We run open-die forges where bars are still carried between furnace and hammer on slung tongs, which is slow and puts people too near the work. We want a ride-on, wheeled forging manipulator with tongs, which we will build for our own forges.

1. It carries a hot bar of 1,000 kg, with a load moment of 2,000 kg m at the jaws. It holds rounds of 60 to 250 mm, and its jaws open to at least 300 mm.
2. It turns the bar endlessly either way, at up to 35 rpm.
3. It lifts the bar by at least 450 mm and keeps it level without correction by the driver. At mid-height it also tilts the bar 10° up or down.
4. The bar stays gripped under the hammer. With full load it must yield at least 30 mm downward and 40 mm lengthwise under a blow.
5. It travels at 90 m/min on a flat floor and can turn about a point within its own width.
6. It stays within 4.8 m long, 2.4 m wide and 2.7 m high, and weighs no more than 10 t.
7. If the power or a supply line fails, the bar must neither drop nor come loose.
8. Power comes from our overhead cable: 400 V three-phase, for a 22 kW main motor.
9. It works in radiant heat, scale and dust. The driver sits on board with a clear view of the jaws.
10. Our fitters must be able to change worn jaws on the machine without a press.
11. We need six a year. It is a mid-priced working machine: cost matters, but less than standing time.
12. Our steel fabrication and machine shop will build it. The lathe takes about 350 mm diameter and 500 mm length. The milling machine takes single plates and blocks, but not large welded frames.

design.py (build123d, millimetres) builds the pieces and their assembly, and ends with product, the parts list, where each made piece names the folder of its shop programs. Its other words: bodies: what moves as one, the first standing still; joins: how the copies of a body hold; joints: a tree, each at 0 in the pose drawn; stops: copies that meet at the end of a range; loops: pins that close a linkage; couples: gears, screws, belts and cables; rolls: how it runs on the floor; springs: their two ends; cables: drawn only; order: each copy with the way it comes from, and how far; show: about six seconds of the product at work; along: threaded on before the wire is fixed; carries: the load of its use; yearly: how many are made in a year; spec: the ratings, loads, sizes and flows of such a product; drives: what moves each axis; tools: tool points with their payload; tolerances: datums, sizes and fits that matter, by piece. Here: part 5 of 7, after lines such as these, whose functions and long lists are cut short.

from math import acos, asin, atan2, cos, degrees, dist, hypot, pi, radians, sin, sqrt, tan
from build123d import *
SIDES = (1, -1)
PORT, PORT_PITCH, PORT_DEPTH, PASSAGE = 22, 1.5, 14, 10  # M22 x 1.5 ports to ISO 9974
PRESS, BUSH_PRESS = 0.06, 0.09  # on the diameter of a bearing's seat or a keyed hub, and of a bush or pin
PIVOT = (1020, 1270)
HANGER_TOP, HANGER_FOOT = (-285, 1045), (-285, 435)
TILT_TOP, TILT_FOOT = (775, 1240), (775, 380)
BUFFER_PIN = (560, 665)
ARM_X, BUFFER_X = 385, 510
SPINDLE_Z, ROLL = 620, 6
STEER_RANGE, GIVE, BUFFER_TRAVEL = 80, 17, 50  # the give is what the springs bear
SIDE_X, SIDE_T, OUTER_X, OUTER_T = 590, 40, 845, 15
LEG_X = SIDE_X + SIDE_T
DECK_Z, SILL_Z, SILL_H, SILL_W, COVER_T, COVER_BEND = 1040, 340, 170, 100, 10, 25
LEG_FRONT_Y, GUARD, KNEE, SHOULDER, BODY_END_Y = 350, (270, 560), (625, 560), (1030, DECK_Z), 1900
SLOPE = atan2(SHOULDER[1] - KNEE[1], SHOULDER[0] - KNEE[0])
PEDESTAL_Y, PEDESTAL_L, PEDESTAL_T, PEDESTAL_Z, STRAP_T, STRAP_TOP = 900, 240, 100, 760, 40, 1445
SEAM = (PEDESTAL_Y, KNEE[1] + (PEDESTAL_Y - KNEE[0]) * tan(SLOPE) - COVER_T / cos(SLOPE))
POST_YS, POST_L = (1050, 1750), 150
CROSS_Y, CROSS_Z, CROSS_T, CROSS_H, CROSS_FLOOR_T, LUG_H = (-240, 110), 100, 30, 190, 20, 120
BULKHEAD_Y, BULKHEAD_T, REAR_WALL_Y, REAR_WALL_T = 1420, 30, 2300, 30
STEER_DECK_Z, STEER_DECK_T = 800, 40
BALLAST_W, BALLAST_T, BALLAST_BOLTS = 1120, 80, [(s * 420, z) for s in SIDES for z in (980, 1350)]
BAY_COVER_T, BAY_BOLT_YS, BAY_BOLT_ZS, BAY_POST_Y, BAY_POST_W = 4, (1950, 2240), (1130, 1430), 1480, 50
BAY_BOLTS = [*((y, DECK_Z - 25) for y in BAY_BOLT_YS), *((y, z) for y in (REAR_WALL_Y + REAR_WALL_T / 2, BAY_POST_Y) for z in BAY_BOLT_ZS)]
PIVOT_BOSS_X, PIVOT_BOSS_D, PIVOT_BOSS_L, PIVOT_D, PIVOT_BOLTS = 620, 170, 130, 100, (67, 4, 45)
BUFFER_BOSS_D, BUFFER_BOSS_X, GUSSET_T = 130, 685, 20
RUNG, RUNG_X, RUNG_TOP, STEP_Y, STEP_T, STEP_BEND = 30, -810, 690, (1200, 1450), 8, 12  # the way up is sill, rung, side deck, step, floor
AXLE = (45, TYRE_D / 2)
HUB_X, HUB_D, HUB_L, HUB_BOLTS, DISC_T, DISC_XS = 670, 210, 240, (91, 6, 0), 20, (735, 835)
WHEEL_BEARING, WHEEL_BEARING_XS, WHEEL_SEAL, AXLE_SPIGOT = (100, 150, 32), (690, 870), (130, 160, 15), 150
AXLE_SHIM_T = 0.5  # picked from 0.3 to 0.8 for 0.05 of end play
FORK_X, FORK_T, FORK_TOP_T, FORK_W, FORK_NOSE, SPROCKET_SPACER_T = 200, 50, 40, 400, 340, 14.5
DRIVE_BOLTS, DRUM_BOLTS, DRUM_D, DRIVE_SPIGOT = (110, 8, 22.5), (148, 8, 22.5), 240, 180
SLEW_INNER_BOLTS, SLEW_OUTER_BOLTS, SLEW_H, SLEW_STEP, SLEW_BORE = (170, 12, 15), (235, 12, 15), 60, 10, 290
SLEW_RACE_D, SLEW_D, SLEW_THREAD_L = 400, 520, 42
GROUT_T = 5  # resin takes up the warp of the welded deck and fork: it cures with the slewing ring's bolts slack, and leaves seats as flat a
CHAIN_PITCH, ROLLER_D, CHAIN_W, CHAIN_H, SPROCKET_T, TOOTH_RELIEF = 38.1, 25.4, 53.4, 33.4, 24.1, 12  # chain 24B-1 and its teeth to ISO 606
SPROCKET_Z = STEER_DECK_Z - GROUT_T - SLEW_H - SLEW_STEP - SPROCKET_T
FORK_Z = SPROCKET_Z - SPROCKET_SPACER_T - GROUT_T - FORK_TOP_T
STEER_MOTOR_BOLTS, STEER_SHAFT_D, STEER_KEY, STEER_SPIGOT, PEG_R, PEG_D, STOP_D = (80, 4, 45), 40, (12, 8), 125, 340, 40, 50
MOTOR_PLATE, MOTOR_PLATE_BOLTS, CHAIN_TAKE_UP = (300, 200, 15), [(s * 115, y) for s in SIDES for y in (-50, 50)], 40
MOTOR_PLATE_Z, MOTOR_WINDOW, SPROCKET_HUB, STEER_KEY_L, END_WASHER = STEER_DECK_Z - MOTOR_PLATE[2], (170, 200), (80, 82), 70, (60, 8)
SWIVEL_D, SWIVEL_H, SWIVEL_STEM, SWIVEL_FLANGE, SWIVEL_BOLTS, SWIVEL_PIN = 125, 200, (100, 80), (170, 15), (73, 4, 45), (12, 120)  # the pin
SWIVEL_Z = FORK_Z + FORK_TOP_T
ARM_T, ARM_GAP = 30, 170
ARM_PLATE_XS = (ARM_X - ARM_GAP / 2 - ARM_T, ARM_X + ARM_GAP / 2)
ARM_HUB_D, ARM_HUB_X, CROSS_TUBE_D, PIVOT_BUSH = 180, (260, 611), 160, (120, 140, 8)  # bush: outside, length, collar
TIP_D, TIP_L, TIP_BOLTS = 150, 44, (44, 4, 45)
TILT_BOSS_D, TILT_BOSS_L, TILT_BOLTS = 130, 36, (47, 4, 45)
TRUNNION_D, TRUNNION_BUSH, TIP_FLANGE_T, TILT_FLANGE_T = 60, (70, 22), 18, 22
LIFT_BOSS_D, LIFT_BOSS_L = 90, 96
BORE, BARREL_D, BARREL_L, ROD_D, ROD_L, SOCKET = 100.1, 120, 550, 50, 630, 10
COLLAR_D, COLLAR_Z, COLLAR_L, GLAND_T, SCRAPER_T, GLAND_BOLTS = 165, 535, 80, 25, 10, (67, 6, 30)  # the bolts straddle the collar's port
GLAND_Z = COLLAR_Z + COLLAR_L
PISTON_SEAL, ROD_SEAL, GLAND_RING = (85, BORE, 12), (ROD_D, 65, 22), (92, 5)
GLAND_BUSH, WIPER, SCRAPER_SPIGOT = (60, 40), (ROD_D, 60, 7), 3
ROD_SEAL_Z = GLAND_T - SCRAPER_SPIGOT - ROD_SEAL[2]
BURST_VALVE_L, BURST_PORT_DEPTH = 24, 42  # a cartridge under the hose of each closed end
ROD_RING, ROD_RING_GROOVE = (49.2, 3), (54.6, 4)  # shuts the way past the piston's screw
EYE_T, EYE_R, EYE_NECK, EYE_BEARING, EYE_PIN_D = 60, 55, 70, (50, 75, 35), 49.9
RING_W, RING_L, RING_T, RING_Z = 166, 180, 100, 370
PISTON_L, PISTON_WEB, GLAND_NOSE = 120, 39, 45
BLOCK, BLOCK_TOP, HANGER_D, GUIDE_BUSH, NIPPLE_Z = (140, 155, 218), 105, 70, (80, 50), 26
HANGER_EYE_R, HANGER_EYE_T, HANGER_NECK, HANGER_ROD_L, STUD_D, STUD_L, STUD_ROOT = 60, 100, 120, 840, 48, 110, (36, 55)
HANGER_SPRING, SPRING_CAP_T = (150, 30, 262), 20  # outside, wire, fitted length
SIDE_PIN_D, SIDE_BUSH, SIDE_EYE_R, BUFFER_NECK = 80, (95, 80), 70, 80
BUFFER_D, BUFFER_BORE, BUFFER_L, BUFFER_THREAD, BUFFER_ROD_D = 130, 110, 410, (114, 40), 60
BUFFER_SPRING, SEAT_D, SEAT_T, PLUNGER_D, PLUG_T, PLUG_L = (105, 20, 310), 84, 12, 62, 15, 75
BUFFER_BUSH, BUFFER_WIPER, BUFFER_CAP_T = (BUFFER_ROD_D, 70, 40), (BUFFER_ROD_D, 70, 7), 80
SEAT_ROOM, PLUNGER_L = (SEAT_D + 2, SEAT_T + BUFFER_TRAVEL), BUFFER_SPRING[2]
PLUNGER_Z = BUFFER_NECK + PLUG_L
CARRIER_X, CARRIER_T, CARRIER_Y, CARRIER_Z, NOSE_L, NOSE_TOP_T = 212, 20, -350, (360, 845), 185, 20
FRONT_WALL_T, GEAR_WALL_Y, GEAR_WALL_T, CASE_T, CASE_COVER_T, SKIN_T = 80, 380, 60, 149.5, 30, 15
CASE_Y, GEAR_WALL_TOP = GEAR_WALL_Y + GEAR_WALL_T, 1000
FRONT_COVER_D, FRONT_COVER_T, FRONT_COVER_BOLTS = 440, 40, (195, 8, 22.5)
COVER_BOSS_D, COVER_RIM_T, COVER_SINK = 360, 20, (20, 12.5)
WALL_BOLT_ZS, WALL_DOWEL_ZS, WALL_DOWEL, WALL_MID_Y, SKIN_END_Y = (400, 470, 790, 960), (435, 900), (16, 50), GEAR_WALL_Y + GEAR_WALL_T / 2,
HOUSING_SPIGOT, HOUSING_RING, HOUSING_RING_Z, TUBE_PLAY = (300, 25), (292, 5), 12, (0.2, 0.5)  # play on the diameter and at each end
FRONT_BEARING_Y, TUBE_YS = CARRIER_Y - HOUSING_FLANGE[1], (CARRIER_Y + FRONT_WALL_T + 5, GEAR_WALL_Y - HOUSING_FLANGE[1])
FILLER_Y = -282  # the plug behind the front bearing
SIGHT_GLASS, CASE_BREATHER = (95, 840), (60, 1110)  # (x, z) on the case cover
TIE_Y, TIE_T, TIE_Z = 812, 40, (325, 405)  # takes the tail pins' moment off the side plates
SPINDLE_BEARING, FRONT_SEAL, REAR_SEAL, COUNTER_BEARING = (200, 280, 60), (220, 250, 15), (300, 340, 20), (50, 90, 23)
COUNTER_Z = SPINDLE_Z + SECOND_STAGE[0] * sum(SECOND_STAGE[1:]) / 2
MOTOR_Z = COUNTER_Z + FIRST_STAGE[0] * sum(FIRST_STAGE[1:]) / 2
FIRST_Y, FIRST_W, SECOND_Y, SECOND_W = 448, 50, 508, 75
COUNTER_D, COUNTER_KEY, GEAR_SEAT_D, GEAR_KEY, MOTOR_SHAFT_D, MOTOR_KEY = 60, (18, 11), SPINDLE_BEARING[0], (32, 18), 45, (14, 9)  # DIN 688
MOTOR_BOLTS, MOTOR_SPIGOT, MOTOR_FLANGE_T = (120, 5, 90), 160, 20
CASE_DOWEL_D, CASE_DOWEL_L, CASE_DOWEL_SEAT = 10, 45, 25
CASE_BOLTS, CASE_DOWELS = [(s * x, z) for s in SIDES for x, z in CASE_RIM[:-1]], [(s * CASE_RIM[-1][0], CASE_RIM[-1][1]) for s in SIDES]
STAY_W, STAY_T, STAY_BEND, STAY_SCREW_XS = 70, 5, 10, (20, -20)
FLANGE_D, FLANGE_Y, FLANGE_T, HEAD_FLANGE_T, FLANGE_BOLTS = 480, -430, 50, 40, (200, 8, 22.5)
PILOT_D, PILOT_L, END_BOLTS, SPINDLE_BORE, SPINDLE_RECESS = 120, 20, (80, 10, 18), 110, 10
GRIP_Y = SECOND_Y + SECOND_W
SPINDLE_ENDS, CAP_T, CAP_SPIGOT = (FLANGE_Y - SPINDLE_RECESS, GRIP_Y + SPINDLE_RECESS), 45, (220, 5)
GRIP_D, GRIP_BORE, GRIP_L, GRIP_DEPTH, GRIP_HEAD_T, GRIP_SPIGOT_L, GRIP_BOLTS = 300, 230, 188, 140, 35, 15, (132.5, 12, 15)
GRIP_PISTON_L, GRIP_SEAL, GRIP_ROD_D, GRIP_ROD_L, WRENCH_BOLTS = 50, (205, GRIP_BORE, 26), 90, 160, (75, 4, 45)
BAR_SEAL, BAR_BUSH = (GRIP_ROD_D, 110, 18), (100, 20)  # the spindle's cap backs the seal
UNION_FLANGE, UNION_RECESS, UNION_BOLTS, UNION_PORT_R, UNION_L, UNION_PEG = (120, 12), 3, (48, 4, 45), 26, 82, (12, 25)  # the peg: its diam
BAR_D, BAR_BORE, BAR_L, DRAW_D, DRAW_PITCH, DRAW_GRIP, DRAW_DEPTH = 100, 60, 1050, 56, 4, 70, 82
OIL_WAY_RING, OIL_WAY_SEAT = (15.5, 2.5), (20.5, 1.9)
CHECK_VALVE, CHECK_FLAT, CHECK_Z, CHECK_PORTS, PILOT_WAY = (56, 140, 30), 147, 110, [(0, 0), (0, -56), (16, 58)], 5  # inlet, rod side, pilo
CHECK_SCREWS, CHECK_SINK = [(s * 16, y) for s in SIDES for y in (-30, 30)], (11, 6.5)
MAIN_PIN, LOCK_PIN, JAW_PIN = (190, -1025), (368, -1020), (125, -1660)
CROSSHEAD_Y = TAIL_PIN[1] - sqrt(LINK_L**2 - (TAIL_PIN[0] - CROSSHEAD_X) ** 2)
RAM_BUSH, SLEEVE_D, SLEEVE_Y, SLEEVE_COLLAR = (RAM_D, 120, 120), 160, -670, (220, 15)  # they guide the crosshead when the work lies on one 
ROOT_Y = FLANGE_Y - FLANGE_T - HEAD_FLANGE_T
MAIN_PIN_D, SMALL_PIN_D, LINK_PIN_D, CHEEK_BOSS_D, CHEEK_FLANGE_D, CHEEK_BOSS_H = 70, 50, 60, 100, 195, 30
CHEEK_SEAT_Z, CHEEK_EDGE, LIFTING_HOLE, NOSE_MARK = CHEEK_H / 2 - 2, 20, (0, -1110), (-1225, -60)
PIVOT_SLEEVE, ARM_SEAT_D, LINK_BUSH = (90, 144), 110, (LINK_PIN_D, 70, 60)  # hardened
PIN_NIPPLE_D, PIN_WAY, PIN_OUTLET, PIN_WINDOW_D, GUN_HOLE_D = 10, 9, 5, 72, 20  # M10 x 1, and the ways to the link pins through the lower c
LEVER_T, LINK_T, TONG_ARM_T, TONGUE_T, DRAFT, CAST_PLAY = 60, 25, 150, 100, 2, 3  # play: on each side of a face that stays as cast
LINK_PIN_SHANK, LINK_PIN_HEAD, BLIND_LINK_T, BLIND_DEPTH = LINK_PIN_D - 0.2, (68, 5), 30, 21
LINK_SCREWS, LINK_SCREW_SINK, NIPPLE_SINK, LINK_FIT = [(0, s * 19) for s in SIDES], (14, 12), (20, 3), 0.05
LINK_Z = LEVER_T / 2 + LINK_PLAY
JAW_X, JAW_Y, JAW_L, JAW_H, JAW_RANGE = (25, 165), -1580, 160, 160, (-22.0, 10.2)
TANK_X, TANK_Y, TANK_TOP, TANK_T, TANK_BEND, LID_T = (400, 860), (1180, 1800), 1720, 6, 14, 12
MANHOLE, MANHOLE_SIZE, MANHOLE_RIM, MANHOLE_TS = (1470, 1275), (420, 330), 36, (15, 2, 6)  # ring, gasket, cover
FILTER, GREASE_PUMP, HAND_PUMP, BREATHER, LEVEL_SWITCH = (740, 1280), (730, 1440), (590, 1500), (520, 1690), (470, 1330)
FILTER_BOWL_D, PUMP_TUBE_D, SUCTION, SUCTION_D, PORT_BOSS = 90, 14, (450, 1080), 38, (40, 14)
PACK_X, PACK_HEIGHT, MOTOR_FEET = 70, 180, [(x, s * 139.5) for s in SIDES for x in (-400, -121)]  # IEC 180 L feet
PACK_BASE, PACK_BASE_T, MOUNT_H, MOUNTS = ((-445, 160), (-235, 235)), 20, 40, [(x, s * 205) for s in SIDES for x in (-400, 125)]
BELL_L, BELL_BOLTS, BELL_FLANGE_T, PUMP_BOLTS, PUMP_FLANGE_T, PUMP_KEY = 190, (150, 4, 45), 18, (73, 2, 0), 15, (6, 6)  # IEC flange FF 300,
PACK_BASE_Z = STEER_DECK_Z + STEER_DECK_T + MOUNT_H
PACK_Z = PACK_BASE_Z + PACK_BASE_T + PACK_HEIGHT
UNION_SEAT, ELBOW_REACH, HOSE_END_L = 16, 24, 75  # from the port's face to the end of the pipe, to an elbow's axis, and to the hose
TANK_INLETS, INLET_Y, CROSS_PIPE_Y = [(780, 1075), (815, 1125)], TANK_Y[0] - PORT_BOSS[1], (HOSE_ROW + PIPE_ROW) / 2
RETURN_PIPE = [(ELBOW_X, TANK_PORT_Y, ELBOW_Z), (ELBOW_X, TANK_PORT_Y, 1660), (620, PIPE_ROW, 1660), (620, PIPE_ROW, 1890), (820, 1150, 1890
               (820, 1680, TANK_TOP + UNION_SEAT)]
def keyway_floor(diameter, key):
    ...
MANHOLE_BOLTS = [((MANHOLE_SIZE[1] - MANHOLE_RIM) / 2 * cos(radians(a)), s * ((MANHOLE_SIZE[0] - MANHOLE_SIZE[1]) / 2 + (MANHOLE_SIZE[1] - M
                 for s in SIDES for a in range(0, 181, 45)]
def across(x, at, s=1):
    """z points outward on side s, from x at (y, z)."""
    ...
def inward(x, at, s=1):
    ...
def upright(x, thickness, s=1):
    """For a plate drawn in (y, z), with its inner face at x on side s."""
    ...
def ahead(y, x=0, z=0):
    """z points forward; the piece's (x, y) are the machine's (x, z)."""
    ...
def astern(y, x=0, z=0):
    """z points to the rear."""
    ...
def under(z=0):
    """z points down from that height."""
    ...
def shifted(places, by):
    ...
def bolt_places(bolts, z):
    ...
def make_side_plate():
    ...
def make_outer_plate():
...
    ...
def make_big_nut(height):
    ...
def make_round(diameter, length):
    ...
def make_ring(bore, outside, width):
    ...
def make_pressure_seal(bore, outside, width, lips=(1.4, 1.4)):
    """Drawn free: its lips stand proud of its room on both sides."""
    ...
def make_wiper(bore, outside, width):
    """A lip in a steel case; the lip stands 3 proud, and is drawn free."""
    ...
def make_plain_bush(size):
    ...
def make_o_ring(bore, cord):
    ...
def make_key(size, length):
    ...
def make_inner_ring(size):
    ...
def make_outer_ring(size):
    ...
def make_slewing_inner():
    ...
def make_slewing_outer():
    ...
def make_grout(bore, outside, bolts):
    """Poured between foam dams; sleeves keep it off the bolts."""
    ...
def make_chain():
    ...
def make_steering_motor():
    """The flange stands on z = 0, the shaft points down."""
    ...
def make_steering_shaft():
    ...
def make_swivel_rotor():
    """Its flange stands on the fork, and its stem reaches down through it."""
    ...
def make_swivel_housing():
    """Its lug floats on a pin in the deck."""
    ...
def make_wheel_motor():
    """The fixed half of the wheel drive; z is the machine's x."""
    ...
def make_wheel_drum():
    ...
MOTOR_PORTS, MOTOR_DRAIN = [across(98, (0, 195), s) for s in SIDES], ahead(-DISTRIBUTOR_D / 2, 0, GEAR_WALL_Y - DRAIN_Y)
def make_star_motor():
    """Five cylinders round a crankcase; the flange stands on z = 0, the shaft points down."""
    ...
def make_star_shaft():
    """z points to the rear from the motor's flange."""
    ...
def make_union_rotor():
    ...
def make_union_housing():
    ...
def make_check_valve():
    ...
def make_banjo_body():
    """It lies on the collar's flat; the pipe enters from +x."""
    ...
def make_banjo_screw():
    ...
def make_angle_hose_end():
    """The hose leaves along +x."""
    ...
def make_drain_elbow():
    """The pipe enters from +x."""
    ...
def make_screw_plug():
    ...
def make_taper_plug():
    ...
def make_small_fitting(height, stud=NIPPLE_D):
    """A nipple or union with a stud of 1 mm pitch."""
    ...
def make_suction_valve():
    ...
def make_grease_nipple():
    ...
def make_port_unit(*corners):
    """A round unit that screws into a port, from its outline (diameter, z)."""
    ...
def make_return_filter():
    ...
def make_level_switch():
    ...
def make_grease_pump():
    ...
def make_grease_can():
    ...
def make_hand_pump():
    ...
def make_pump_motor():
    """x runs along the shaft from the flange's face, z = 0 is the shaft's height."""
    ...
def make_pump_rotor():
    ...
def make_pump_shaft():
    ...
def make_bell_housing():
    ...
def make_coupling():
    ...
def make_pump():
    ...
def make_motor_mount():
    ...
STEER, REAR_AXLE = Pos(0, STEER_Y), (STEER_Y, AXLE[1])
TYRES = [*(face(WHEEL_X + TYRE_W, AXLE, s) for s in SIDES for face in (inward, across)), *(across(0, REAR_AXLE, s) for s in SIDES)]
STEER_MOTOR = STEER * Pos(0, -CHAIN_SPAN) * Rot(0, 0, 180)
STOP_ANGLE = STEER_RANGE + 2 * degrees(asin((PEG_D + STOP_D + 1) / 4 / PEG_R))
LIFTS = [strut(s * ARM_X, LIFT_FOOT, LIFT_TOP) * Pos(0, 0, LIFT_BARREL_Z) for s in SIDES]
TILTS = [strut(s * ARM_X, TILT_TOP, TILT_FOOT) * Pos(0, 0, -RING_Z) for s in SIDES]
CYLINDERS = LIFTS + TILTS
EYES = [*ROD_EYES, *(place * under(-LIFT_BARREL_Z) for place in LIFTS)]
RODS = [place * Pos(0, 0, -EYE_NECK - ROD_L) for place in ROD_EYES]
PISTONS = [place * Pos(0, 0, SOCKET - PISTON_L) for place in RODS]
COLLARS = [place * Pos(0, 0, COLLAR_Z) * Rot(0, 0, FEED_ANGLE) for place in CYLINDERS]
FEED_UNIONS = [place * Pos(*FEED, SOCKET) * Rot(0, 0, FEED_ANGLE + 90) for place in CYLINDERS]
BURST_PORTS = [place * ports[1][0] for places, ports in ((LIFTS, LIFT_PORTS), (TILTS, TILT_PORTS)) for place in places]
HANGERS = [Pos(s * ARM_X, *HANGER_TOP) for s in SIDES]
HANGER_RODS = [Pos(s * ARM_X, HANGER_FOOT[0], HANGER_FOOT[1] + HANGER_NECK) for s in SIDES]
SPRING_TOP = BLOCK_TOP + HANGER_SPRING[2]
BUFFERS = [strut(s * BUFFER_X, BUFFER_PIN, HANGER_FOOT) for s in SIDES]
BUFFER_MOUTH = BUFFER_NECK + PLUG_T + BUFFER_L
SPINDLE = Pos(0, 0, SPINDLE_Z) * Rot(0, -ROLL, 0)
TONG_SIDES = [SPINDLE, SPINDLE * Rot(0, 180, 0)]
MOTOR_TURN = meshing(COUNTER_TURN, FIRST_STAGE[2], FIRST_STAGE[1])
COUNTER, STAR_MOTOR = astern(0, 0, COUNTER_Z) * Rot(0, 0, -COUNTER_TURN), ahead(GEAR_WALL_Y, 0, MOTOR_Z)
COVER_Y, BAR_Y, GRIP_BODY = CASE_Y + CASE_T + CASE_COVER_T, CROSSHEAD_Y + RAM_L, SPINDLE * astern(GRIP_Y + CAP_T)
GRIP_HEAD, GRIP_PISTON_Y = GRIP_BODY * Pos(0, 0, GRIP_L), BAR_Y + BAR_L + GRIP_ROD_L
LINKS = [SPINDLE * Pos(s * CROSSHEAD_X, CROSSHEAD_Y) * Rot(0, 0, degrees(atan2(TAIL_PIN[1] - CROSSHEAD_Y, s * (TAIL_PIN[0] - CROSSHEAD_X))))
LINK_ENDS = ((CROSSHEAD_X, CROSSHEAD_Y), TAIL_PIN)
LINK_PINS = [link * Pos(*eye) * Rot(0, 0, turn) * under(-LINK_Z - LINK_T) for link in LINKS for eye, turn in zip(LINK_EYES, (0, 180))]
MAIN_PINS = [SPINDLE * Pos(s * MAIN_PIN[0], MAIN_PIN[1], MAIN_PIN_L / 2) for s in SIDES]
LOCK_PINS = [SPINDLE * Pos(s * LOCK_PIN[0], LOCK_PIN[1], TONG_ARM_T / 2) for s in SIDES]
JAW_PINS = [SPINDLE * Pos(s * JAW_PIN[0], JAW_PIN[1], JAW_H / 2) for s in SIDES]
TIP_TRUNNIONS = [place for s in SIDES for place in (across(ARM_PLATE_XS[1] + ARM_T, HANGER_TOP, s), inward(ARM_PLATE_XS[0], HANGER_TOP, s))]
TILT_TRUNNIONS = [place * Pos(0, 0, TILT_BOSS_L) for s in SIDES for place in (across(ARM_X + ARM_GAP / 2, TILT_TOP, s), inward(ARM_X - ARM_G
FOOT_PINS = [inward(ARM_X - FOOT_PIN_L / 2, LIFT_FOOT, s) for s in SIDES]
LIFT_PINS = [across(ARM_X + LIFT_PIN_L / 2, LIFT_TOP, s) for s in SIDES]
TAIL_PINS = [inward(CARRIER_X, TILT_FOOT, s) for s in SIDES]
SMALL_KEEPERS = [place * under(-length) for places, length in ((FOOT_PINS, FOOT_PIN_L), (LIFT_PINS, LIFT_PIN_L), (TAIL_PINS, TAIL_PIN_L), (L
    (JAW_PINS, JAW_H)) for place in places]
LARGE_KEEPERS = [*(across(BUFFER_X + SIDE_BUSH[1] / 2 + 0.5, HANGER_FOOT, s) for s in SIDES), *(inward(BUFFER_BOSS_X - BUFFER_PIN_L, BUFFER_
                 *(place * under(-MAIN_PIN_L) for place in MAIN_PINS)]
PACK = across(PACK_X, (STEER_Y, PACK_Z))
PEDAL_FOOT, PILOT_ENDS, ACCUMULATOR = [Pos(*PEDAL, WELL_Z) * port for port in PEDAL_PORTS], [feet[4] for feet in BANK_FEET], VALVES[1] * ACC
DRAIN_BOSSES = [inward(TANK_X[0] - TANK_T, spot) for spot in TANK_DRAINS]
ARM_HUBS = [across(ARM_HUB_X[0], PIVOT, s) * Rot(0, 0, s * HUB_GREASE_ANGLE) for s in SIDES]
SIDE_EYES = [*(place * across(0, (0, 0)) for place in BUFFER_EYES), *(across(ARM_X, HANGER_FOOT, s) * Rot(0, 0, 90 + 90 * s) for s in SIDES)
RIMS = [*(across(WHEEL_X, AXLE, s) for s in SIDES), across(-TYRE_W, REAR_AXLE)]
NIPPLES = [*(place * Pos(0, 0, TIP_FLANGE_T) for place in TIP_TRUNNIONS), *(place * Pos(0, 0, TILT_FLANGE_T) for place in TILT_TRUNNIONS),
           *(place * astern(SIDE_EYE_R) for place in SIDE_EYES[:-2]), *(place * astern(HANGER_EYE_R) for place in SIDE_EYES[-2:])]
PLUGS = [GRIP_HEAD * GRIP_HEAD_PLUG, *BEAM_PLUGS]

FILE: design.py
MOTOR_PLATE_SEATS = [STEER_MOTOR * Pos(x, y) * under(MOTOR_PLATE_Z) for x, y in MOTOR_PLATE_BOLTS]


def key_seat(diameter, key, z):
    return Location(Plane((keyway_floor(diameter, key), 0, z), x_dir=(0, 0, 1), z_dir=(1, 0, 0)))


def gusset_place(angle, s):
    out = Vector(0, cos(radians(angle)), sin(radians(angle)))
    return Location(Plane(Vector(s * LEG_X, *BUFFER_PIN) + out * BUFFER_BOSS_D / 2, x_dir=out, z_dir=out.cross(Vector(s, 0, 0)))) * Pos(0, 0, -GUSSET_T / 2)


def left_edge(x0, x1, s):
    """Where a plate begins that lies between x0 and x1 on side s."""
    return x0 if s > 0 else -x1


def at(piece, places):
    return [place * piece for place in places]


def screwed(screw, places, bolts, z):
    return at(screw, [place * spot for place in places for spot in bolt_places(bolts, z)])


if __name__ == "__main__":
    assembly = Compound(children=[
        Pos(0, 0, CROSS_Z - CROSS_FLOOR_T) * make_cross_floor(),  # Cross floor-1
        *at(make_side_plate(), [upright(SIDE_X, SIDE_T, s) for s in SIDES]),  # Side plate
        ahead(CROSS_Y[0] + CROSS_T, 0, CROSS_Z) * make_front_cross_plate(),  # Front cross plate-1
        ahead(CROSS_Y[1], 0, CROSS_Z) * make_rear_cross_plate(),  # Rear cross plate-1
        *at(make_foot_lug(), [upright(x, CROSS_T, s) for s in SIDES for x in (ARM_X - FOOT_PIN_L / 2, ARM_X + FOOT_PIN_L / 2 - CROSS_T)]),  # Foot lug
        ahead(BULKHEAD_Y + BULKHEAD_T) * make_bulkhead(),  # Bulkhead-1
        STEER * Pos(0, 0, STEER_DECK_Z) * make_steering_deck(),  # Steering deck-1
        *at(make_steering_stop(), [STEER * Rot(0, 0, s * STOP_ANGLE) * Pos(0, PEG_R, STEER_DECK_Z - SLEW_H + SLEW_STEP) for s in SIDES]),  # Steering stop
        ahead(REAR_WALL_Y + REAR_WALL_T) * make_rear_wall(),  # Rear wall-1
        *at(make_stub_axle(), [across(SIDE_X, AXLE, s) for s in SIDES]),  # Stub axle
        *at(make_buffer_boss(), [across(BUFFER_X + SIDE_BUSH[1] / 2 + 1, BUFFER_PIN, s) for s in SIDES]),  # Buffer boss
        *at(make_boss_gusset(), [gusset_place(angle, s) for s in SIDES for angle in (80, 185)]),  # Boss gusset
        *at(make_pedestal(), [upright(LEG_X, PEDESTAL_T, s) for s in SIDES]),  # Pedestal
        *at(make_pivot_boss(), [across(PIVOT_BOSS_X, PIVOT, s) for s in SIDES]),  # Pivot boss
        *at(make_pedestal_strap(), [upright(LEG_X + 20, STRAP_T, s) for s in SIDES]),  # Pedestal strap
        *at(make_leg_front(), [ahead(LEG_FRONT_Y + OUTER_T, left_edge(LEG_X, OUTER_X, s)) for s in SIDES]),  # Leg front
        *at(make_leg_floor(), [Pos(left_edge(LEG_X, OUTER_X - SILL_W, s), 0, SILL_Z + 20) for s in SIDES]),  # Leg floor
        *at(make_sill(), [astern(LEG_FRONT_Y + OUTER_T, s * (OUTER_X - SILL_W / 2), SILL_Z + SILL_H / 2) for s in SIDES]),  # Sill
        *at(make_frame_post(), [Pos(s * (OUTER_X - SILL_W / 2), y + POST_L / 2, SILL_Z + SILL_H) for s in SIDES for y in POST_YS]),  # Frame post
        astern(POST_YS[0] + POST_L, RUNG_X, RUNG_TOP - RUNG / 2) * make_rung(),  # Rung-1
        ahead(STEP_Y[1]) * make_step(),  # Step-1
        *at(make_leg_cover(), [upright(LEG_X, OUTER_X - LEG_X, s) for s in SIDES]),  # Leg cover
        *at(make_slope_plate(), [Pos(left_edge(LEG_X + PEDESTAL_T, OUTER_X, s), *SEAM) * Rot(degrees(SLOPE), 0, 0) for s in SIDES]),  # Slope plate
        *at(make_side_deck(), [Pos(0, 0, DECK_Z - COVER_T), Pos(0, 0, DECK_Z) * Rot(0, 180, 0)]),  # Side deck
        *at(make_outer_plate(), [upright(OUTER_X, OUTER_T, s) for s in SIDES]),  # Outer plate
        upright(LEG_X - OUTER_T, OUTER_T, -1) * make_bay_post(),  # Bay post-1
        upright(LEG_X, BAY_COVER_T) * make_left_bay_cover(),  # Left bay cover-1
        upright(LEG_X, BAY_COVER_T, -1) * make_right_bay_cover(),  # Right bay cover-1
        *at(make_hex_bolt(10, 20), [across(LEG_X + BAY_COVER_T, spot, s) for s, count in zip(SIDES, (4, 6)) for spot in BAY_BOLTS[:count]]),  # Bay bolt
        *at(make_ballast(), [ahead(REAR_WALL_Y + REAR_WALL_T + k * BALLAST_T) for k in (1, 2)]),  # Ballast slab
        *at(make_hex_bolt(24, 190), [astern(REAR_WALL_Y + REAR_WALL_T + 2 * BALLAST_T, x, z) for x, z in BALLAST_BOLTS]),  # Ballast bolt

        *at(make_wheel_hub(), [across(HUB_X, AXLE, s) for s in SIDES]),  # Wheel hub
        *at(make_wheel_disc(), [across(x, AXLE, s) for s in SIDES for x in DISC_XS]),  # Wheel disc
        *at(make_rim(), RIMS),  # Rim
        *at(make_tyre(), TYRES),  # Tyre
        *at(make_tyre_band(), TYRES),  # Tyre band
        *at(make_inner_ring(WHEEL_BEARING), [across(x, AXLE, s) for s in SIDES for x in WHEEL_BEARING_XS]),  # Wheel bearing cone
        *at(make_outer_ring(WHEEL_BEARING), [across(x, AXLE, s) for s in SIDES for x in WHEEL_BEARING_XS]),  # Wheel bearing cup
        *at(make_ring(*WHEEL_SEAL), [across(HUB_X, AXLE, s) for s in SIDES]),  # Wheel seal
        *at(make_axle_shim(), [across(WHEEL_BEARING_XS[1] + WHEEL_BEARING[2] - AXLE_SHIM_T, AXLE, s) for s in SIDES]),  # Axle shim
        *at(make_axle_keeper(), [across(WHEEL_BEARING_XS[1] + WHEEL_BEARING[2], AXLE, s) for s in SIDES]),  # Axle keeper
        *at(make_hex_bolt(24, 55), [across(WHEEL_BEARING_XS[1] + WHEEL_BEARING[2] + 12, AXLE, s) for s in SIDES]),  # Axle bolt
        *at(make_hub_cap(), [across(HUB_X + HUB_L, AXLE, s) for s in SIDES]),  # Hub cap
        *screwed(make_cap_screw(10, 30), [across(HUB_X + HUB_L, AXLE, s) for s in SIDES], HUB_BOLTS, 12),  # Hub screw

        STEER * Pos(0, 0, FORK_Z) * make_fork_top(),  # Fork top-1
        STEER * upright(FORK_X, FORK_T) * make_fork_leg(),  # Fork leg-1
        *at(make_fork_gusset(), [STEER * ahead(s * 140 + GUSSET_T / 2) for s in SIDES]),  # Fork gusset
        STEER * Pos(0, PEG_R, FORK_Z + FORK_TOP_T) * make_fork_peg(),  # Fork peg-1
        STEER * Pos(0, 0, FORK_Z + FORK_TOP_T) * make_grout(SLEW_BORE, SLEW_RACE_D, SLEW_INNER_BOLTS),  # Fork grout-1
        STEER * Pos(0, 0, SPROCKET_Z - SPROCKET_SPACER_T) * make_sprocket_spacer(),  # Sprocket spacer-1
        STEER * Pos(0, 0, SPROCKET_Z) * make_big_sprocket(),  # Big sprocket-1
        STEER * Pos(0, 0, SPROCKET_Z + SPROCKET_T) * make_slewing_inner(),  # Slewing inner ring-1
        STEER * Pos(0, 0, SPROCKET_Z + SPROCKET_T) * make_slewing_outer(),  # Slewing outer ring-1
        STEER * Pos(0, 0, STEER_DECK_Z - GROUT_T) * make_grout(SLEW_RACE_D + 10, SLEW_D, SLEW_OUTER_BOLTS),  # Deck grout-1
        *screwed(make_hex_bolt(16, 110), [STEER * under(FORK_Z)], SLEW_INNER_BOLTS, 0),  # Fork bolt
        *screwed(make_hex_bolt(16, 80), [STEER], SLEW_OUTER_BOLTS, STEER_DECK_Z + STEER_DECK_T),  # Slewing bolt
        STEER_MOTOR * Pos(0, 0, MOTOR_PLATE_Z) * make_motor_plate(),  # Motor plate-1
        *at(make_ring(17, 30, 3), MOTOR_PLATE_SEATS),  # Motor plate washer
        *at(make_hex_bolt(16, 40), [place * Pos(0, 0, 3) for place in MOTOR_PLATE_SEATS]),  # Motor plate bolt
        STEER_MOTOR * Pos(0, 0, STEER_DECK_Z) * make_steering_motor(),  # Steering motor-1
        STEER_MOTOR * Pos(0, 0, STEER_DECK_Z) * make_steering_shaft(),  # Steering motor shaft-1
        *screwed(make_cap_screw(12, 30), [STEER_MOTOR], STEER_MOTOR_BOLTS, STEER_DECK_Z + 18),  # Steering motor screw
        STEER_MOTOR * Pos(0, 0, SPROCKET_Z) * make_small_sprocket(),  # Small sprocket-1
        STEER_MOTOR * Pos(0, 0, SPROCKET_Z) * make_sprocket_hub(),  # Sprocket hub-1
        STEER_MOTOR * under(SPROCKET_Z) * make_sprocket_washer(),  # Sprocket washer-1
        STEER_MOTOR * under(SPROCKET_Z - END_WASHER[1]) * make_hex_bolt(12, 30),  # Sprocket bolt-1
        STEER * Pos(0, 0, SPROCKET_Z) * make_chain(),  # Chain-1
        across(-DISC_T / 2, REAR_AXLE) * make_drive_disc(),  # Drive disc-1
        across(0, REAR_AXLE) * make_wheel_motor(),  # Wheel motor-1
        across(0, REAR_AXLE) * make_wheel_drum(),  # Wheel drum-1
        *screwed(make_hex_bolt(16, 45), [across(0, REAR_AXLE, -1)], DRUM_BOLTS, DISC_T / 2),  # Drum bolt
        *screwed(make_hex_bolt(16, 70), [across(0, REAR_AXLE)], DRIVE_BOLTS, FORK_X + FORK_T),  # Wheel motor bolt
        STEER * Pos(0, 0, SWIVEL_Z) * make_swivel_rotor(),  # Swivel rotor-1
        STEER * Pos(0, 0, SWIVEL_Z) * make_swivel_housing(),  # Swivel housing-1
        *screwed(make_cap_screw(10, 30), [STEER], SWIVEL_BOLTS, SWIVEL_Z + SWIVEL_FLANGE[1]),  # Swivel screw
        STEER * Pos(0, SWIVEL_PIN[1], STEER_DECK_Z + STEER_DECK_T - 20) * make_round(SWIVEL_PIN[0], 36),  # Swivel pin-1

        across(-ARM_HUB_X[0], PIVOT) * make_cross_tube(),  # Cross tube-1
        *at(make_arm_hub(), ARM_HUBS),  # Arm hub
        *at(make_arm_plate(), [upright(x, ARM_T, s) for s in SIDES for x in ARM_PLATE_XS]),  # Arm plate
        *at(make_arm_web(), [Pos(s * ARM_X, 70, 1250) * Rot(9, 0, 0) for s in SIDES]),  # Arm web
        *at(make_tip_boss(), [place * Pos(0, 0, -TIP_L) for place in TIP_TRUNNIONS]),  # Tip boss
        *at(make_tilt_boss(), [place * Pos(0, 0, -TILT_BOSS_L) for place in TILT_TRUNNIONS]),  # Tilt boss
        *at(make_lift_boss(), [place * Pos(0, 0, z) for place in LIFT_PINS for z in (-LIFT_BOSS_L, -LIFT_PIN_L)]),  # Lift boss
        *at(make_pivot_bush(), [place * Pos(0, 0, ARM_HUB_X[1] - ARM_HUB_X[0]) for place in ARM_HUBS]),  # Pivot bush
        *at(make_small_fitting(16), [place * HUB_GREASE for place in ARM_HUBS]),  # Grease line union
        *at(make_small_fitting(3), NIPPLES),  # Flush nipple
        *at(make_small_fitting(3, PIN_NIPPLE_D), [*(place * Pos(0, 0, MAIN_PIN_HEAD[1]) for place in MAIN_PINS),
                                                  *(place * Pos(0, 0, LINK_PIN_HEAD[1] - NIPPLE_SINK[1]) for place in LINK_PINS)]),  # Pin nipple
        *at(make_pivot_pin(), [across(PIVOT_BOSS_X + PIVOT_BOSS_L, PIVOT, s) for s in SIDES]),  # Pivot pin
        *screwed(make_cap_screw(12, 30), [across(PIVOT_BOSS_X + PIVOT_BOSS_L, PIVOT, s) for s in SIDES], PIVOT_BOLTS, TILT_FLANGE_T - 13),  # Pivot screw
        *at(make_tip_trunnion(), TIP_TRUNNIONS),  # Tip trunnion
        *screwed(make_cap_screw(10, 25), TIP_TRUNNIONS, TIP_BOLTS, TIP_FLANGE_T - 11),  # Tip screw
        *at(make_tilt_trunnion(), TILT_TRUNNIONS),  # Tilt trunnion
        *screwed(make_cap_screw(12, 30), TILT_TRUNNIONS, TILT_BOLTS, TILT_FLANGE_T - 13),  # Tilt screw
        *at(make_foot_pin(), FOOT_PINS),  # Foot pin
        *at(make_lift_pin(), LIFT_PINS),  # Lift pin
        *at(make_tail_pin(), TAIL_PINS),  # Tail pin
        *at(make_buffer_pin(), [across(BUFFER_BOSS_X, BUFFER_PIN, s) for s in SIDES]),  # Buffer pin
        *at(make_small_keeper(), SMALL_KEEPERS),  # Small keeper
        *at(make_hex_bolt(16, 35), [place * Pos(0, 0, 8) for place in SMALL_KEEPERS]),  # Small keeper bolt

        *at(make_large_keeper(), LARGE_KEEPERS),  # Large keeper
        *at(make_hex_bolt(20, 45), [place * Pos(0, 0, 12) for place in LARGE_KEEPERS]),  # Large keeper bolt

        *at(make_barrel(), CYLINDERS),  # Barrel
        *at(make_lift_base(), LIFTS),  # Lift base
        *at(make_tilt_head(), TILTS),  # Tilt head
        *at(make_trunnion_ring(), [place * Pos(0, 0, RING_Z - RING_T / 2) for place in TILTS]),  # Trunnion ring
        *at(make_feed_pipe(), [place * Pos(0, 0, UNION_SEAT) for place in FEED_UNIONS]),  # Feed pipe
        *at(make_banjo_body(), [place * COLLAR_PORT for place in COLLARS]),  # Banjo
        *at(make_banjo_screw(), [place * COLLAR_PORT for place in COLLARS]),  # Banjo screw
        *at(make_ring(8, PORT, BURST_VALVE_L), [place * under(-PORT_DEPTH) for place in (*BURST_PORTS, ACCUMULATOR)]),  # Burst valve
        *at(make_collar(), COLLARS),  # Collar
        *at(make_gland(), [place * Pos(0, 0, COLLAR_L) for place in COLLARS]),  # Gland
        *at(make_o_ring(*GLAND_RING), [place * Pos(0, 0, GLAND_Z - 15.5) for place in CYLINDERS]),  # Gland ring
        *at(make_gland_bush(), [place * Pos(0, 0, GLAND_Z - GLAND_NOSE) for place in CYLINDERS]),  # Gland bush
        *at(make_pressure_seal(*ROD_SEAL), [place * Pos(0, 0, GLAND_Z + ROD_SEAL_Z) for place in CYLINDERS]),  # Rod seal
        *at(make_scraper(), [place * Pos(0, 0, COLLAR_L + GLAND_T) for place in COLLARS]),  # Scraper
        *at(make_wiper(*WIPER), [place * Pos(0, 0, GLAND_Z + GLAND_T + SCRAPER_T - WIPER[2]) for place in CYLINDERS]),  # Wiper
        *screwed(make_cap_screw(12, 60), COLLARS, GLAND_BOLTS, COLLAR_L + GLAND_T + SCRAPER_T),  # Gland screw
        *at(make_piston_rod(), RODS),  # Piston rod
        *at(make_lift_piston(), PISTONS[:2]),  # Lift piston
        *at(make_tilt_piston(), PISTONS[2:]),  # Tilt piston
        *at(make_pressure_seal(*PISTON_SEAL), [place * Pos(0, 0, (PISTON_L - PISTON_SEAL[2]) / 2) for place in PISTONS]),  # Piston seal
        *at(make_o_ring(*ROD_RING), [place * Pos(0, 0, SOCKET / 2) for place in RODS]),  # Rod ring
        *at(make_cap_screw(20, 60), [place * under(SOCKET - PISTON_WEB) for place in RODS]),  # Piston screw
        *at(make_cylinder_eye(), [place * across(-EYE_T / 2, (0, 0)) for place in EYES]),  # Cylinder eye
        *at(make_plain_bush(EYE_BEARING), [place * across(-EYE_BEARING[2] / 2, (0, 0)) for place in EYES]),  # Eye bearing
        *at(make_round(PASSAGE + BUSH_PRESS, 5), [place * Pos(0, 0, -5.5) for place in PLUGS]),  # Plug
        *at(make_trunnion_bush(), [*(place * across(BLOCK[0] / 2 - TRUNNION_BUSH[1], (0, 0), s) for place in HANGERS for s in SIDES),
                                   *(place * across(RING_W / 2 - TRUNNION_BUSH[1], (0, RING_Z), s) for place in TILTS for s in SIDES)]),  # Trunnion bush

        *at(make_hanger_block(), HANGERS),  # Hanger block
        *at(make_guide_bush(), [place * Pos(0, 0, BLOCK_TOP - z) for place in HANGERS for z in (GUIDE_BUSH[1], BLOCK[2])]),  # Guide bush
        *at(make_grease_nipple(), [place * ahead(-BLOCK[1] / 2, 0, NIPPLE_Z) for place in HANGERS]),  # Grease nipple
        *at(make_hanger_eye(), [place * Pos(0, 0, -HANGER_EYE_T / 2) for place in SIDE_EYES[4:]]),  # Hanger eye
        *at(make_hanger_rod(), HANGER_RODS),  # Hanger rod
        *at(make_rebound_sleeve(), HANGER_RODS),  # Rebound sleeve
        *at(make_hanger_stud(), [place * Pos(0, 0, HANGER_ROD_L) for place in HANGER_RODS]),  # Hanger stud
        *at(make_stop_sleeve(), [place * Pos(0, 0, BLOCK_TOP + GIVE) for place in HANGERS]),  # Stop sleeve
        *at(make_hanger_spring(), [place * Pos(0, 0, BLOCK_TOP) for place in HANGERS]),  # Hanger spring
        *at(make_spring_cap(), [place * Pos(0, 0, SPRING_TOP) for place in HANGERS]),  # Spring cap
        *at(make_big_nut(38), [place * Pos(0, 0, SPRING_TOP + SPRING_CAP_T) for place in HANGERS]),  # Hanger nut
        *at(make_big_nut(24), [place * Pos(0, 0, SPRING_TOP + SPRING_CAP_T + 38) for place in HANGERS]),  # Hanger lock nut
        *at(make_eye_spacer(), [across(ARM_X + HANGER_EYE_T / 2 + 0.5, HANGER_FOOT, s) for s in SIDES]),  # Eye spacer
        *at(make_buffer_eye(), [place * Pos(0, 0, -SIDE_BUSH[1] / 2) for place in SIDE_EYES[:4]]),  # Buffer eye
        *at(make_eye_bush(), [place * Pos(0, 0, -SIDE_BUSH[1] / 2) for place in SIDE_EYES]),  # Eye bush
        *at(make_hex_bolt(10, 20), [place * Pos(0, 0, -SIDE_BUSH[1] / 2) * spot for place in SIDE_EYES[:4] for spot in EYE_SCREWS]),  # Eye screw
        *at(make_buffer_plug(), [place * Pos(0, 0, BUFFER_NECK) for place in BUFFERS]),  # Buffer plug
        *at(make_buffer_tube(), [place * Pos(0, 0, BUFFER_MOUTH - BUFFER_L) for place in BUFFERS]),  # Buffer tube
        *at(make_buffer_cap(), [place * Pos(0, 0, BUFFER_MOUTH) for place in BUFFERS]),  # Buffer cap
        *at(make_plain_bush(BUFFER_BUSH), [place * Pos(0, 0, BUFFER_MOUTH + BUFFER_BUSH_Z) for place in BUFFERS]),  # Buffer bush
        *at(make_wiper(*BUFFER_WIPER), [place * Pos(0, 0, BUFFER_MOUTH + BUFFER_CAP_T - BUFFER_WIPER[2]) for place in BUFFERS]),  # Buffer wiper
        *at(make_spring_seat(), [place * Pos(0, 0, PLUNGER_Z + PLUNGER_L) for place in BUFFERS]),  # Spring seat
        *at(make_buffer_spring(), [place * Pos(0, 0, PLUNGER_Z) for place in BUFFERS]),  # Buffer spring
        *at(make_buffer_plunger(), [place * Pos(0, 0, PLUNGER_Z) for place in BUFFERS]),  # Buffer plunger
        *at(make_buffer_rod(), [place * Pos(0, 0, PLUNGER_Z + PLUNGER_L + SEAT_T) for place in BUFFERS]),  # Buffer rod

        ahead(CARRIER_Y + FRONT_WALL_T, 0, SPINDLE_Z) * make_front_wall(),  # Front wall-1
        ahead(CASE_Y) * make_gear_wall(),  # Gear wall-1
        *at(make_hex_bolt(20, 55), [across(CARRIER_X + CARRIER_T, (WALL_MID_Y, z), s) for s in SIDES for z in WALL_BOLT_ZS]),  # Wall bolt
        *at(make_round(*WALL_DOWEL), [inward(CARRIER_X + CARRIER_T, (WALL_MID_Y, z), s) for s in SIDES for z in WALL_DOWEL_ZS]),  # Wall dowel
        astern(FRONT_BEARING_Y, 0, SPINDLE_Z) * make_front_housing(),  # Front housing-1
        ahead(CASE_Y, 0, SPINDLE_Z) * make_rear_housing(),  # Rear housing-1
        astern(TUBE_YS[0] + TUBE_PLAY[1], 0, SPINDLE_Z) * make_housing_tube(),  # Housing tube-1
        *at(make_o_ring(*HOUSING_RING), [astern(y + s * HOUSING_RING_Z, 0, SPINDLE_Z) for y, s in zip(TUBE_YS, SIDES)]),  # Housing ring
        *at(make_carrier_skin(), [Pos(0, 0, CARRIER_Z[0]), Pos(0, 0, CARRIER_Z[1] - SKIN_T)]),  # Carrier skin
        ahead(CASE_Y + CASE_T) * make_case_band(),  # Case band-1
        ahead(CASE_Y + CASE_T) * CASE_DRAIN * Pos(0, 0, -1) * make_taper_plug(),  # Drain plug-1
        *at(make_carrier_side(), [upright(CARRIER_X, CARRIER_T, s) for s in SIDES]),  # Carrier side
        Pos(0, CARRIER_Y, CARRIER_Z[1]) * make_nose_top(),  # Nose top-1
        Pos(0, FILLER_Y, CARRIER_Z[1] + NOSE_TOP_T) * make_screw_plug(),  # Filler plug-1
        ahead(TIE_Y + TIE_T) * make_tail_tie(),  # Tail tie-1
        *at(make_carrier_trunnion(), [across(CARRIER_X, HANGER_FOOT, s) for s in SIDES]),  # Carrier trunnion
        *at(make_tail_boss(), [across(CARRIER_X, TILT_FOOT, s) for s in SIDES]),  # Tail boss
        ahead(CARRIER_Y, 0, SPINDLE_Z) * make_front_cover(),  # Front cover-1
        *screwed(make_cap_screw(12, 30), [ahead(CARRIER_Y, 0, SPINDLE_Z)], FRONT_COVER_BOLTS, COVER_RIM_T - COVER_SINK[1]),  # Front cover screw
        astern(CARRIER_Y - FRONT_COVER_T, 0, SPINDLE_Z) * make_ring(*FRONT_SEAL),  # Front seal-1
        ahead(COVER_Y) * make_case_cover(),  # Case cover-1
        astern(COVER_Y, *SIGHT_GLASS) * make_port_unit((30, 0), (30, 8, 1)),  # Sight glass-1
        astern(COVER_Y, *CASE_BREATHER) * make_port_unit((27, 0), (27, 5), (20, 5), (20, 12, 2)),  # Case breather-1
        *at(make_cap_screw(12, 200), [astern(COVER_Y, x, z) for x, z in CASE_BOLTS]),  # Case screw
        *at(make_round(CASE_DOWEL_D, CASE_DOWEL_L), [face(y, x, z) for face, y in ((ahead, CASE_Y + CASE_DOWEL_SEAT), (astern, CASE_Y + CASE_T - CASE_DOWEL_SEAT))
                                                     for x, z in CASE_DOWELS]),  # Case dowel
        astern(CASE_Y + CASE_T, 0, SPINDLE_Z) * make_ring(*REAR_SEAL),  # Rear seal-1
        *at(make_inner_ring(SPINDLE_BEARING), [astern(y, 0, SPINDLE_Z) for y in (FRONT_BEARING_Y, GEAR_WALL_Y)]),  # Spindle bearing inner
        *at(make_outer_ring(SPINDLE_BEARING), [astern(y, 0, SPINDLE_Z) for y in (FRONT_BEARING_Y, GEAR_WALL_Y)]),  # Spindle bearing outer
        SPINDLE * astern(0) * make_spindle(),  # Spindle-1
        SPINDLE * astern(FLANGE_Y) * make_seal_ring(),  # Seal ring-1
        SPINDLE * astern(FRONT_BEARING_Y + SPINDLE_BEARING[2]) * make_bearing_spacer(),  # Bearing spacer-1
        SPINDLE * astern(CASE_Y) * make_gear_spacer(),  # Gear spacer-1
        SPINDLE * astern(0) * key_seat(GEAR_SEAT_D, GEAR_KEY, GEAR_KEY_Y) * make_key(GEAR_KEY, GEAR_KEY_L),  # Gear key-1
        SPINDLE * ahead(GRIP_Y) * make_spindle_gear(),  # Spindle gear-1
        SPINDLE * ahead(FLANGE_Y) * make_spindle_flange(),  # Spindle flange-1
        SPINDLE * astern(GRIP_Y) * make_spindle_cap(),  # Spindle cap-1
        *screwed(make_cap_screw(20, 60), [SPINDLE * ahead(FLANGE_Y), SPINDLE * astern(GRIP_Y)], END_BOLTS, FLANGE_T - 21),  # Spindle screw
        COUNTER * make_countershaft(),  # Countershaft-1
        *at(make_key(COUNTER_KEY, COUNTER_KEY_L), [COUNTER * key_seat(COUNTER_D, COUNTER_KEY, y) for y in COUNTER_KEY_YS]),  # Counter key
        COUNTER * Pos(0, 0, FIRST_Y) * make_counter_wheel(),  # Counter wheel-1
        COUNTER * Pos(0, 0, SECOND_Y) * make_counter_pinion(),  # Counter pinion-1
        *at(make_inner_ring(COUNTER_BEARING), [ahead(CASE_Y, 0, COUNTER_Z), astern(CASE_Y + CASE_T, 0, COUNTER_Z)]),  # Counter bearing inner
        *at(make_outer_ring(COUNTER_BEARING), [ahead(CASE_Y, 0, COUNTER_Z), astern(CASE_Y + CASE_T, 0, COUNTER_Z)]),  # Counter bearing outer
        STAR_MOTOR * make_star_motor(),  # Rotation motor-1
        astern(GEAR_WALL_Y, 0, MOTOR_Z) * Rot(0, 0, -MOTOR_TURN) * make_star_shaft(),  # Rotation motor shaft-1
        astern(FIRST_Y, 0, MOTOR_Z) * Rot(0, 0, -MOTOR_TURN) * make_motor_pinion(),  # Motor pinion-1
        *screwed(make_hex_bolt(16, 45), [STAR_MOTOR], MOTOR_BOLTS, MOTOR_FLANGE_T),  # Rotation motor bolt
        *at(make_angle_hose_end(), [STAR_MOTOR * port for port in MOTOR_PORTS]),  # Angle hose end
        STAR_MOTOR * MOTOR_DRAIN * make_drain_elbow(),  # Drain elbow-1
        make_drain_pipe(),  # Drain pipe-1

        GRIP_BODY * make_grip_body(),  # Grip cylinder-1
        GRIP_BODY * Pos(0, 0, BAR_BUSH_Z) * make_bar_bush(),  # Bar bush-1
        GRIP_BODY * Pos(0, 0, CAP_SPIGOT[1]) * make_pressure_seal(*BAR_SEAL, lips=(2, 2)),  # Bar seal-1
        GRIP_HEAD * make_grip_head(),  # Grip head-1
        GRIP_HEAD * Pos(0, 0, -7.5) * make_o_ring(GRIP_BORE - 8, 5),  # Grip head ring-1
        *at(make_o_ring(*OIL_WAY_RING), [GRIP_HEAD * Pos(GRIP_BOLTS[0], 0, OIL_WAY_SEAT[1] / 2),
                                         *(GRIP_HEAD * Pos(x, y, UNION_SEAT_Z - OIL_WAY_SEAT[1] / 2) for x, y in UNION_PORTS),
                                         *(GRIP_BODY * CHECK_SEAT * Pos(x, y, -OIL_WAY_SEAT[1] / 2) for x, y in CHECK_PORTS)]),  # Oil way ring
        GRIP_BODY * CHECK_SEAT * make_check_valve(),  # Grip check valve-1
        *at(make_cap_screw(6, 35), [GRIP_BODY * CHECK_SEAT * Pos(x, y, CHECK_VALVE[2] - CHECK_SINK[1]) for x, y in CHECK_SCREWS]),  # Check valve screw
        *screwed(make_hex_bolt(16, 250), [GRIP_HEAD], GRIP_BOLTS, GRIP_HEAD_T),  # Grip head screw
        SPINDLE * astern(UNION_Y) * make_union_rotor(),  # Union rotor-1
        astern(UNION_Y, 0, SPINDLE_Z) * make_union_housing(),  # Union housing-1
        *screwed(make_cap_screw(10, 30), [GRIP_HEAD], UNION_BOLTS, UNION_SEAT_Z + UNION_FLANGE[1]),  # Union screw
        across(0, (0, 0)) * make_union_stay(),  # Union stay-1
        *at(make_hex_bolt(10, 20), [Pos(x, TIE_Y + TIE_T / 2) * under(TIE_Z[0] - STAY_T) for x in STAY_SCREW_XS]),  # Stay bolt
        SPINDLE * astern(GRIP_PISTON_Y) * make_grip_piston(),  # Grip piston-1
        SPINDLE * astern(GRIP_PISTON_Y + (GRIP_PISTON_L - GRIP_SEAL[2]) / 2) * make_pressure_seal(*GRIP_SEAL, lips=(1.4, 3.2)),  # Grip piston seal-1
        SPINDLE * astern(BAR_Y) * make_draw_bar(),  # Draw bar-1
        SPINDLE * astern(BAR_Y - DRAW_GRIP) * make_round(DRAW_D, BAR_L + 2 * DRAW_GRIP),  # Draw stud-1

        SPINDLE * ahead(FLANGE_Y - FLANGE_T) * make_head_flange(),  # Head flange-1
        SPINDLE * make_tong_head(),  # Tong head-1
        SPINDLE * astern(0) * make_guide_sleeve(),  # Guide sleeve-1
        SPINDLE * astern(SLEEVE_Y) * make_plain_bush(RAM_BUSH),  # Ram bush-1
        *screwed(make_hex_bolt(30, 80), [SPINDLE * ahead(ROOT_Y)], FLANGE_BOLTS, 0),  # Flange bolt
        *at(make_cheek_boss(), [face * Pos(s * MAIN_PIN[0], MAIN_PIN[1], CHEEK_SEAT_Z) for face in TONG_SIDES for s in SIDES]),  # Cheek boss
        *at(make_main_pin(), MAIN_PINS),  # Main pin
        *at(make_round(KEEPER_D + BUSH_PRESS, 50), [place * ahead(25 - MAIN_PIN_D / 2, 0, -KEEPER_Z) for place in MAIN_PINS]),  # Main pin dowel
        *at(make_tong_lever(), [side * Pos(0, 0, -LEVER_T / 2) for side in TONG_SIDES]),  # Tong lever
        *at(make_tong_arm(), TONG_SIDES),  # Tong arm
        *at(make_pivot_sleeve(), [side * Pos(*MAIN_PIN, -PIVOT_SLEEVE[1] / 2) for side in TONG_SIDES]),  # Pivot sleeve
        *at(make_lock_pin(), LOCK_PINS),  # Lock pin
        *at(make_jaw(), [side * ahead(JAW_Y) for side in TONG_SIDES]),  # Jaw
        *at(make_jaw_pin(), JAW_PINS),  # Jaw pin
        SPINDLE * astern(CROSSHEAD_Y) * make_crosshead(),  # Crosshead-1
        *at(make_plain_bush(LINK_BUSH), [side * Pos(*end, -LINK_BUSH[2] / 2) for end in LINK_ENDS for side in TONG_SIDES]),  # Link bush
        *at(make_toggle_link(), [link * Pos(0, 0, -LINK_Z - LINK_T) for link in LINKS]),  # Toggle link
        *at(make_blind_link(), [link * Pos(0, 0, LINK_Z) for link in LINKS]),  # Blind link
        *at(make_link_pin(), LINK_PINS),  # Link pin
        *at(make_cap_screw(8, 110), [place * Pos(x, y, LINK_PIN_HEAD[1] - LINK_SCREW_SINK[1]) for place in LINK_PINS for x, y in LINK_SCREWS]),  # Link screw

        Pos(0, 0, DECK_Z) * make_tank_bottom(),  # Tank bottom-1
        Pos(0, 0, DECK_Z + TANK_T) * make_tank_shell(),  # Tank shell-1
        upright(TANK_X[0] - TANK_T, TANK_T) * make_tank_wall(),  # Tank wall-1
        Pos(0, 0, TANK_TOP - LID_T) * make_tank_lid(),  # Tank lid-1
        Pos(*RETURN_PIPE[-1][:2], TANK_TOP - LID_T - DIP_PIPE_L) * make_dip_pipe(),  # Dip pipe-1
        *at(make_port_boss(), [*(ahead(TANK_Y[0], *spot) for spot in TANK_INLETS), *DRAIN_BOSSES]),  # Port boss
        astern(TANK_Y[1], *SUCTION) * make_suction_valve(),  # Suction valve-1
        across(TANK_X[1], MANHOLE) * make_manhole_ring(),  # Manhole ring-1
        across(TANK_X[1] + MANHOLE_TS[0], MANHOLE) * make_manhole_gasket(),  # Manhole gasket-1
        across(TANK_X[1] + sum(MANHOLE_TS[:2]), MANHOLE) * make_manhole_cover(),  # Manhole cover-1
        *at(make_hex_bolt(8, 20), [across(TANK_X[1] + sum(MANHOLE_TS), spot) for spot in shifted(MANHOLE_BOLTS, MANHOLE)]),  # Manhole bolt
        Pos(*FILTER, TANK_TOP) * make_return_filter(),  # Return filter-1
        Pos(*GREASE_PUMP, TANK_TOP) * make_grease_pump(),  # Grease pump-1
        Pos(*GREASE_PUMP, TANK_TOP + 195) * make_grease_can(),  # Grease can-1
        Pos(*HAND_PUMP, TANK_TOP) * make_hand_pump(),  # Hand pump-1
        *at(make_cap_screw(10, 20), [Pos(x, y, TANK_TOP + 10) for x, y in LID_SCREWS]),  # Lid screw
        Pos(*BREATHER, TANK_TOP) * make_port_unit((40, 0), (40, 30), (70, 30), (70, 75, 10)),  # Breather-1
        Pos(*LEVEL_SWITCH, TANK_TOP) * make_level_switch(),  # Level switch-1

        *at(make_motor_mount(), [STEER * Pos(PACK_X + x, y, STEER_DECK_Z + STEER_DECK_T) for x, y in MOUNTS]),  # Motor mount
        STEER * Pos(PACK_X, 0, PACK_BASE_Z) * make_pack_base(),  # Pack base-1
        *at(make_hex_bolt(12, 35), [STEER * Pos(PACK_X + x, y, PACK_BASE_Z + PACK_BASE_T) for x, y in MOUNTS]),  # Mount bolt
        STEER * Pos(PACK_X, 0, PACK_Z) * make_pump_motor(),  # Pump motor-1
        *at(make_hex_bolt(12, 35), [STEER * Pos(PACK_X + x, y, PACK_Z - PACK_HEIGHT + 20) for x, y in MOTOR_FEET]),  # Motor foot bolt
        PACK * make_pump_rotor(),  # Pump motor rotor-1
        PACK * make_coupling(),  # Coupling-1
        PACK * make_bell_housing(),  # Bell housing-1
        *screwed(make_hex_bolt(16, 35), [PACK], BELL_BOLTS, BELL_FLANGE_T),  # Bell bolt
        PACK * Pos(0, 0, BELL_L) * make_pump(),  # Pump-1
        PACK * Pos(0, 0, BELL_L) * make_pump_shaft(),  # Pump shaft-1
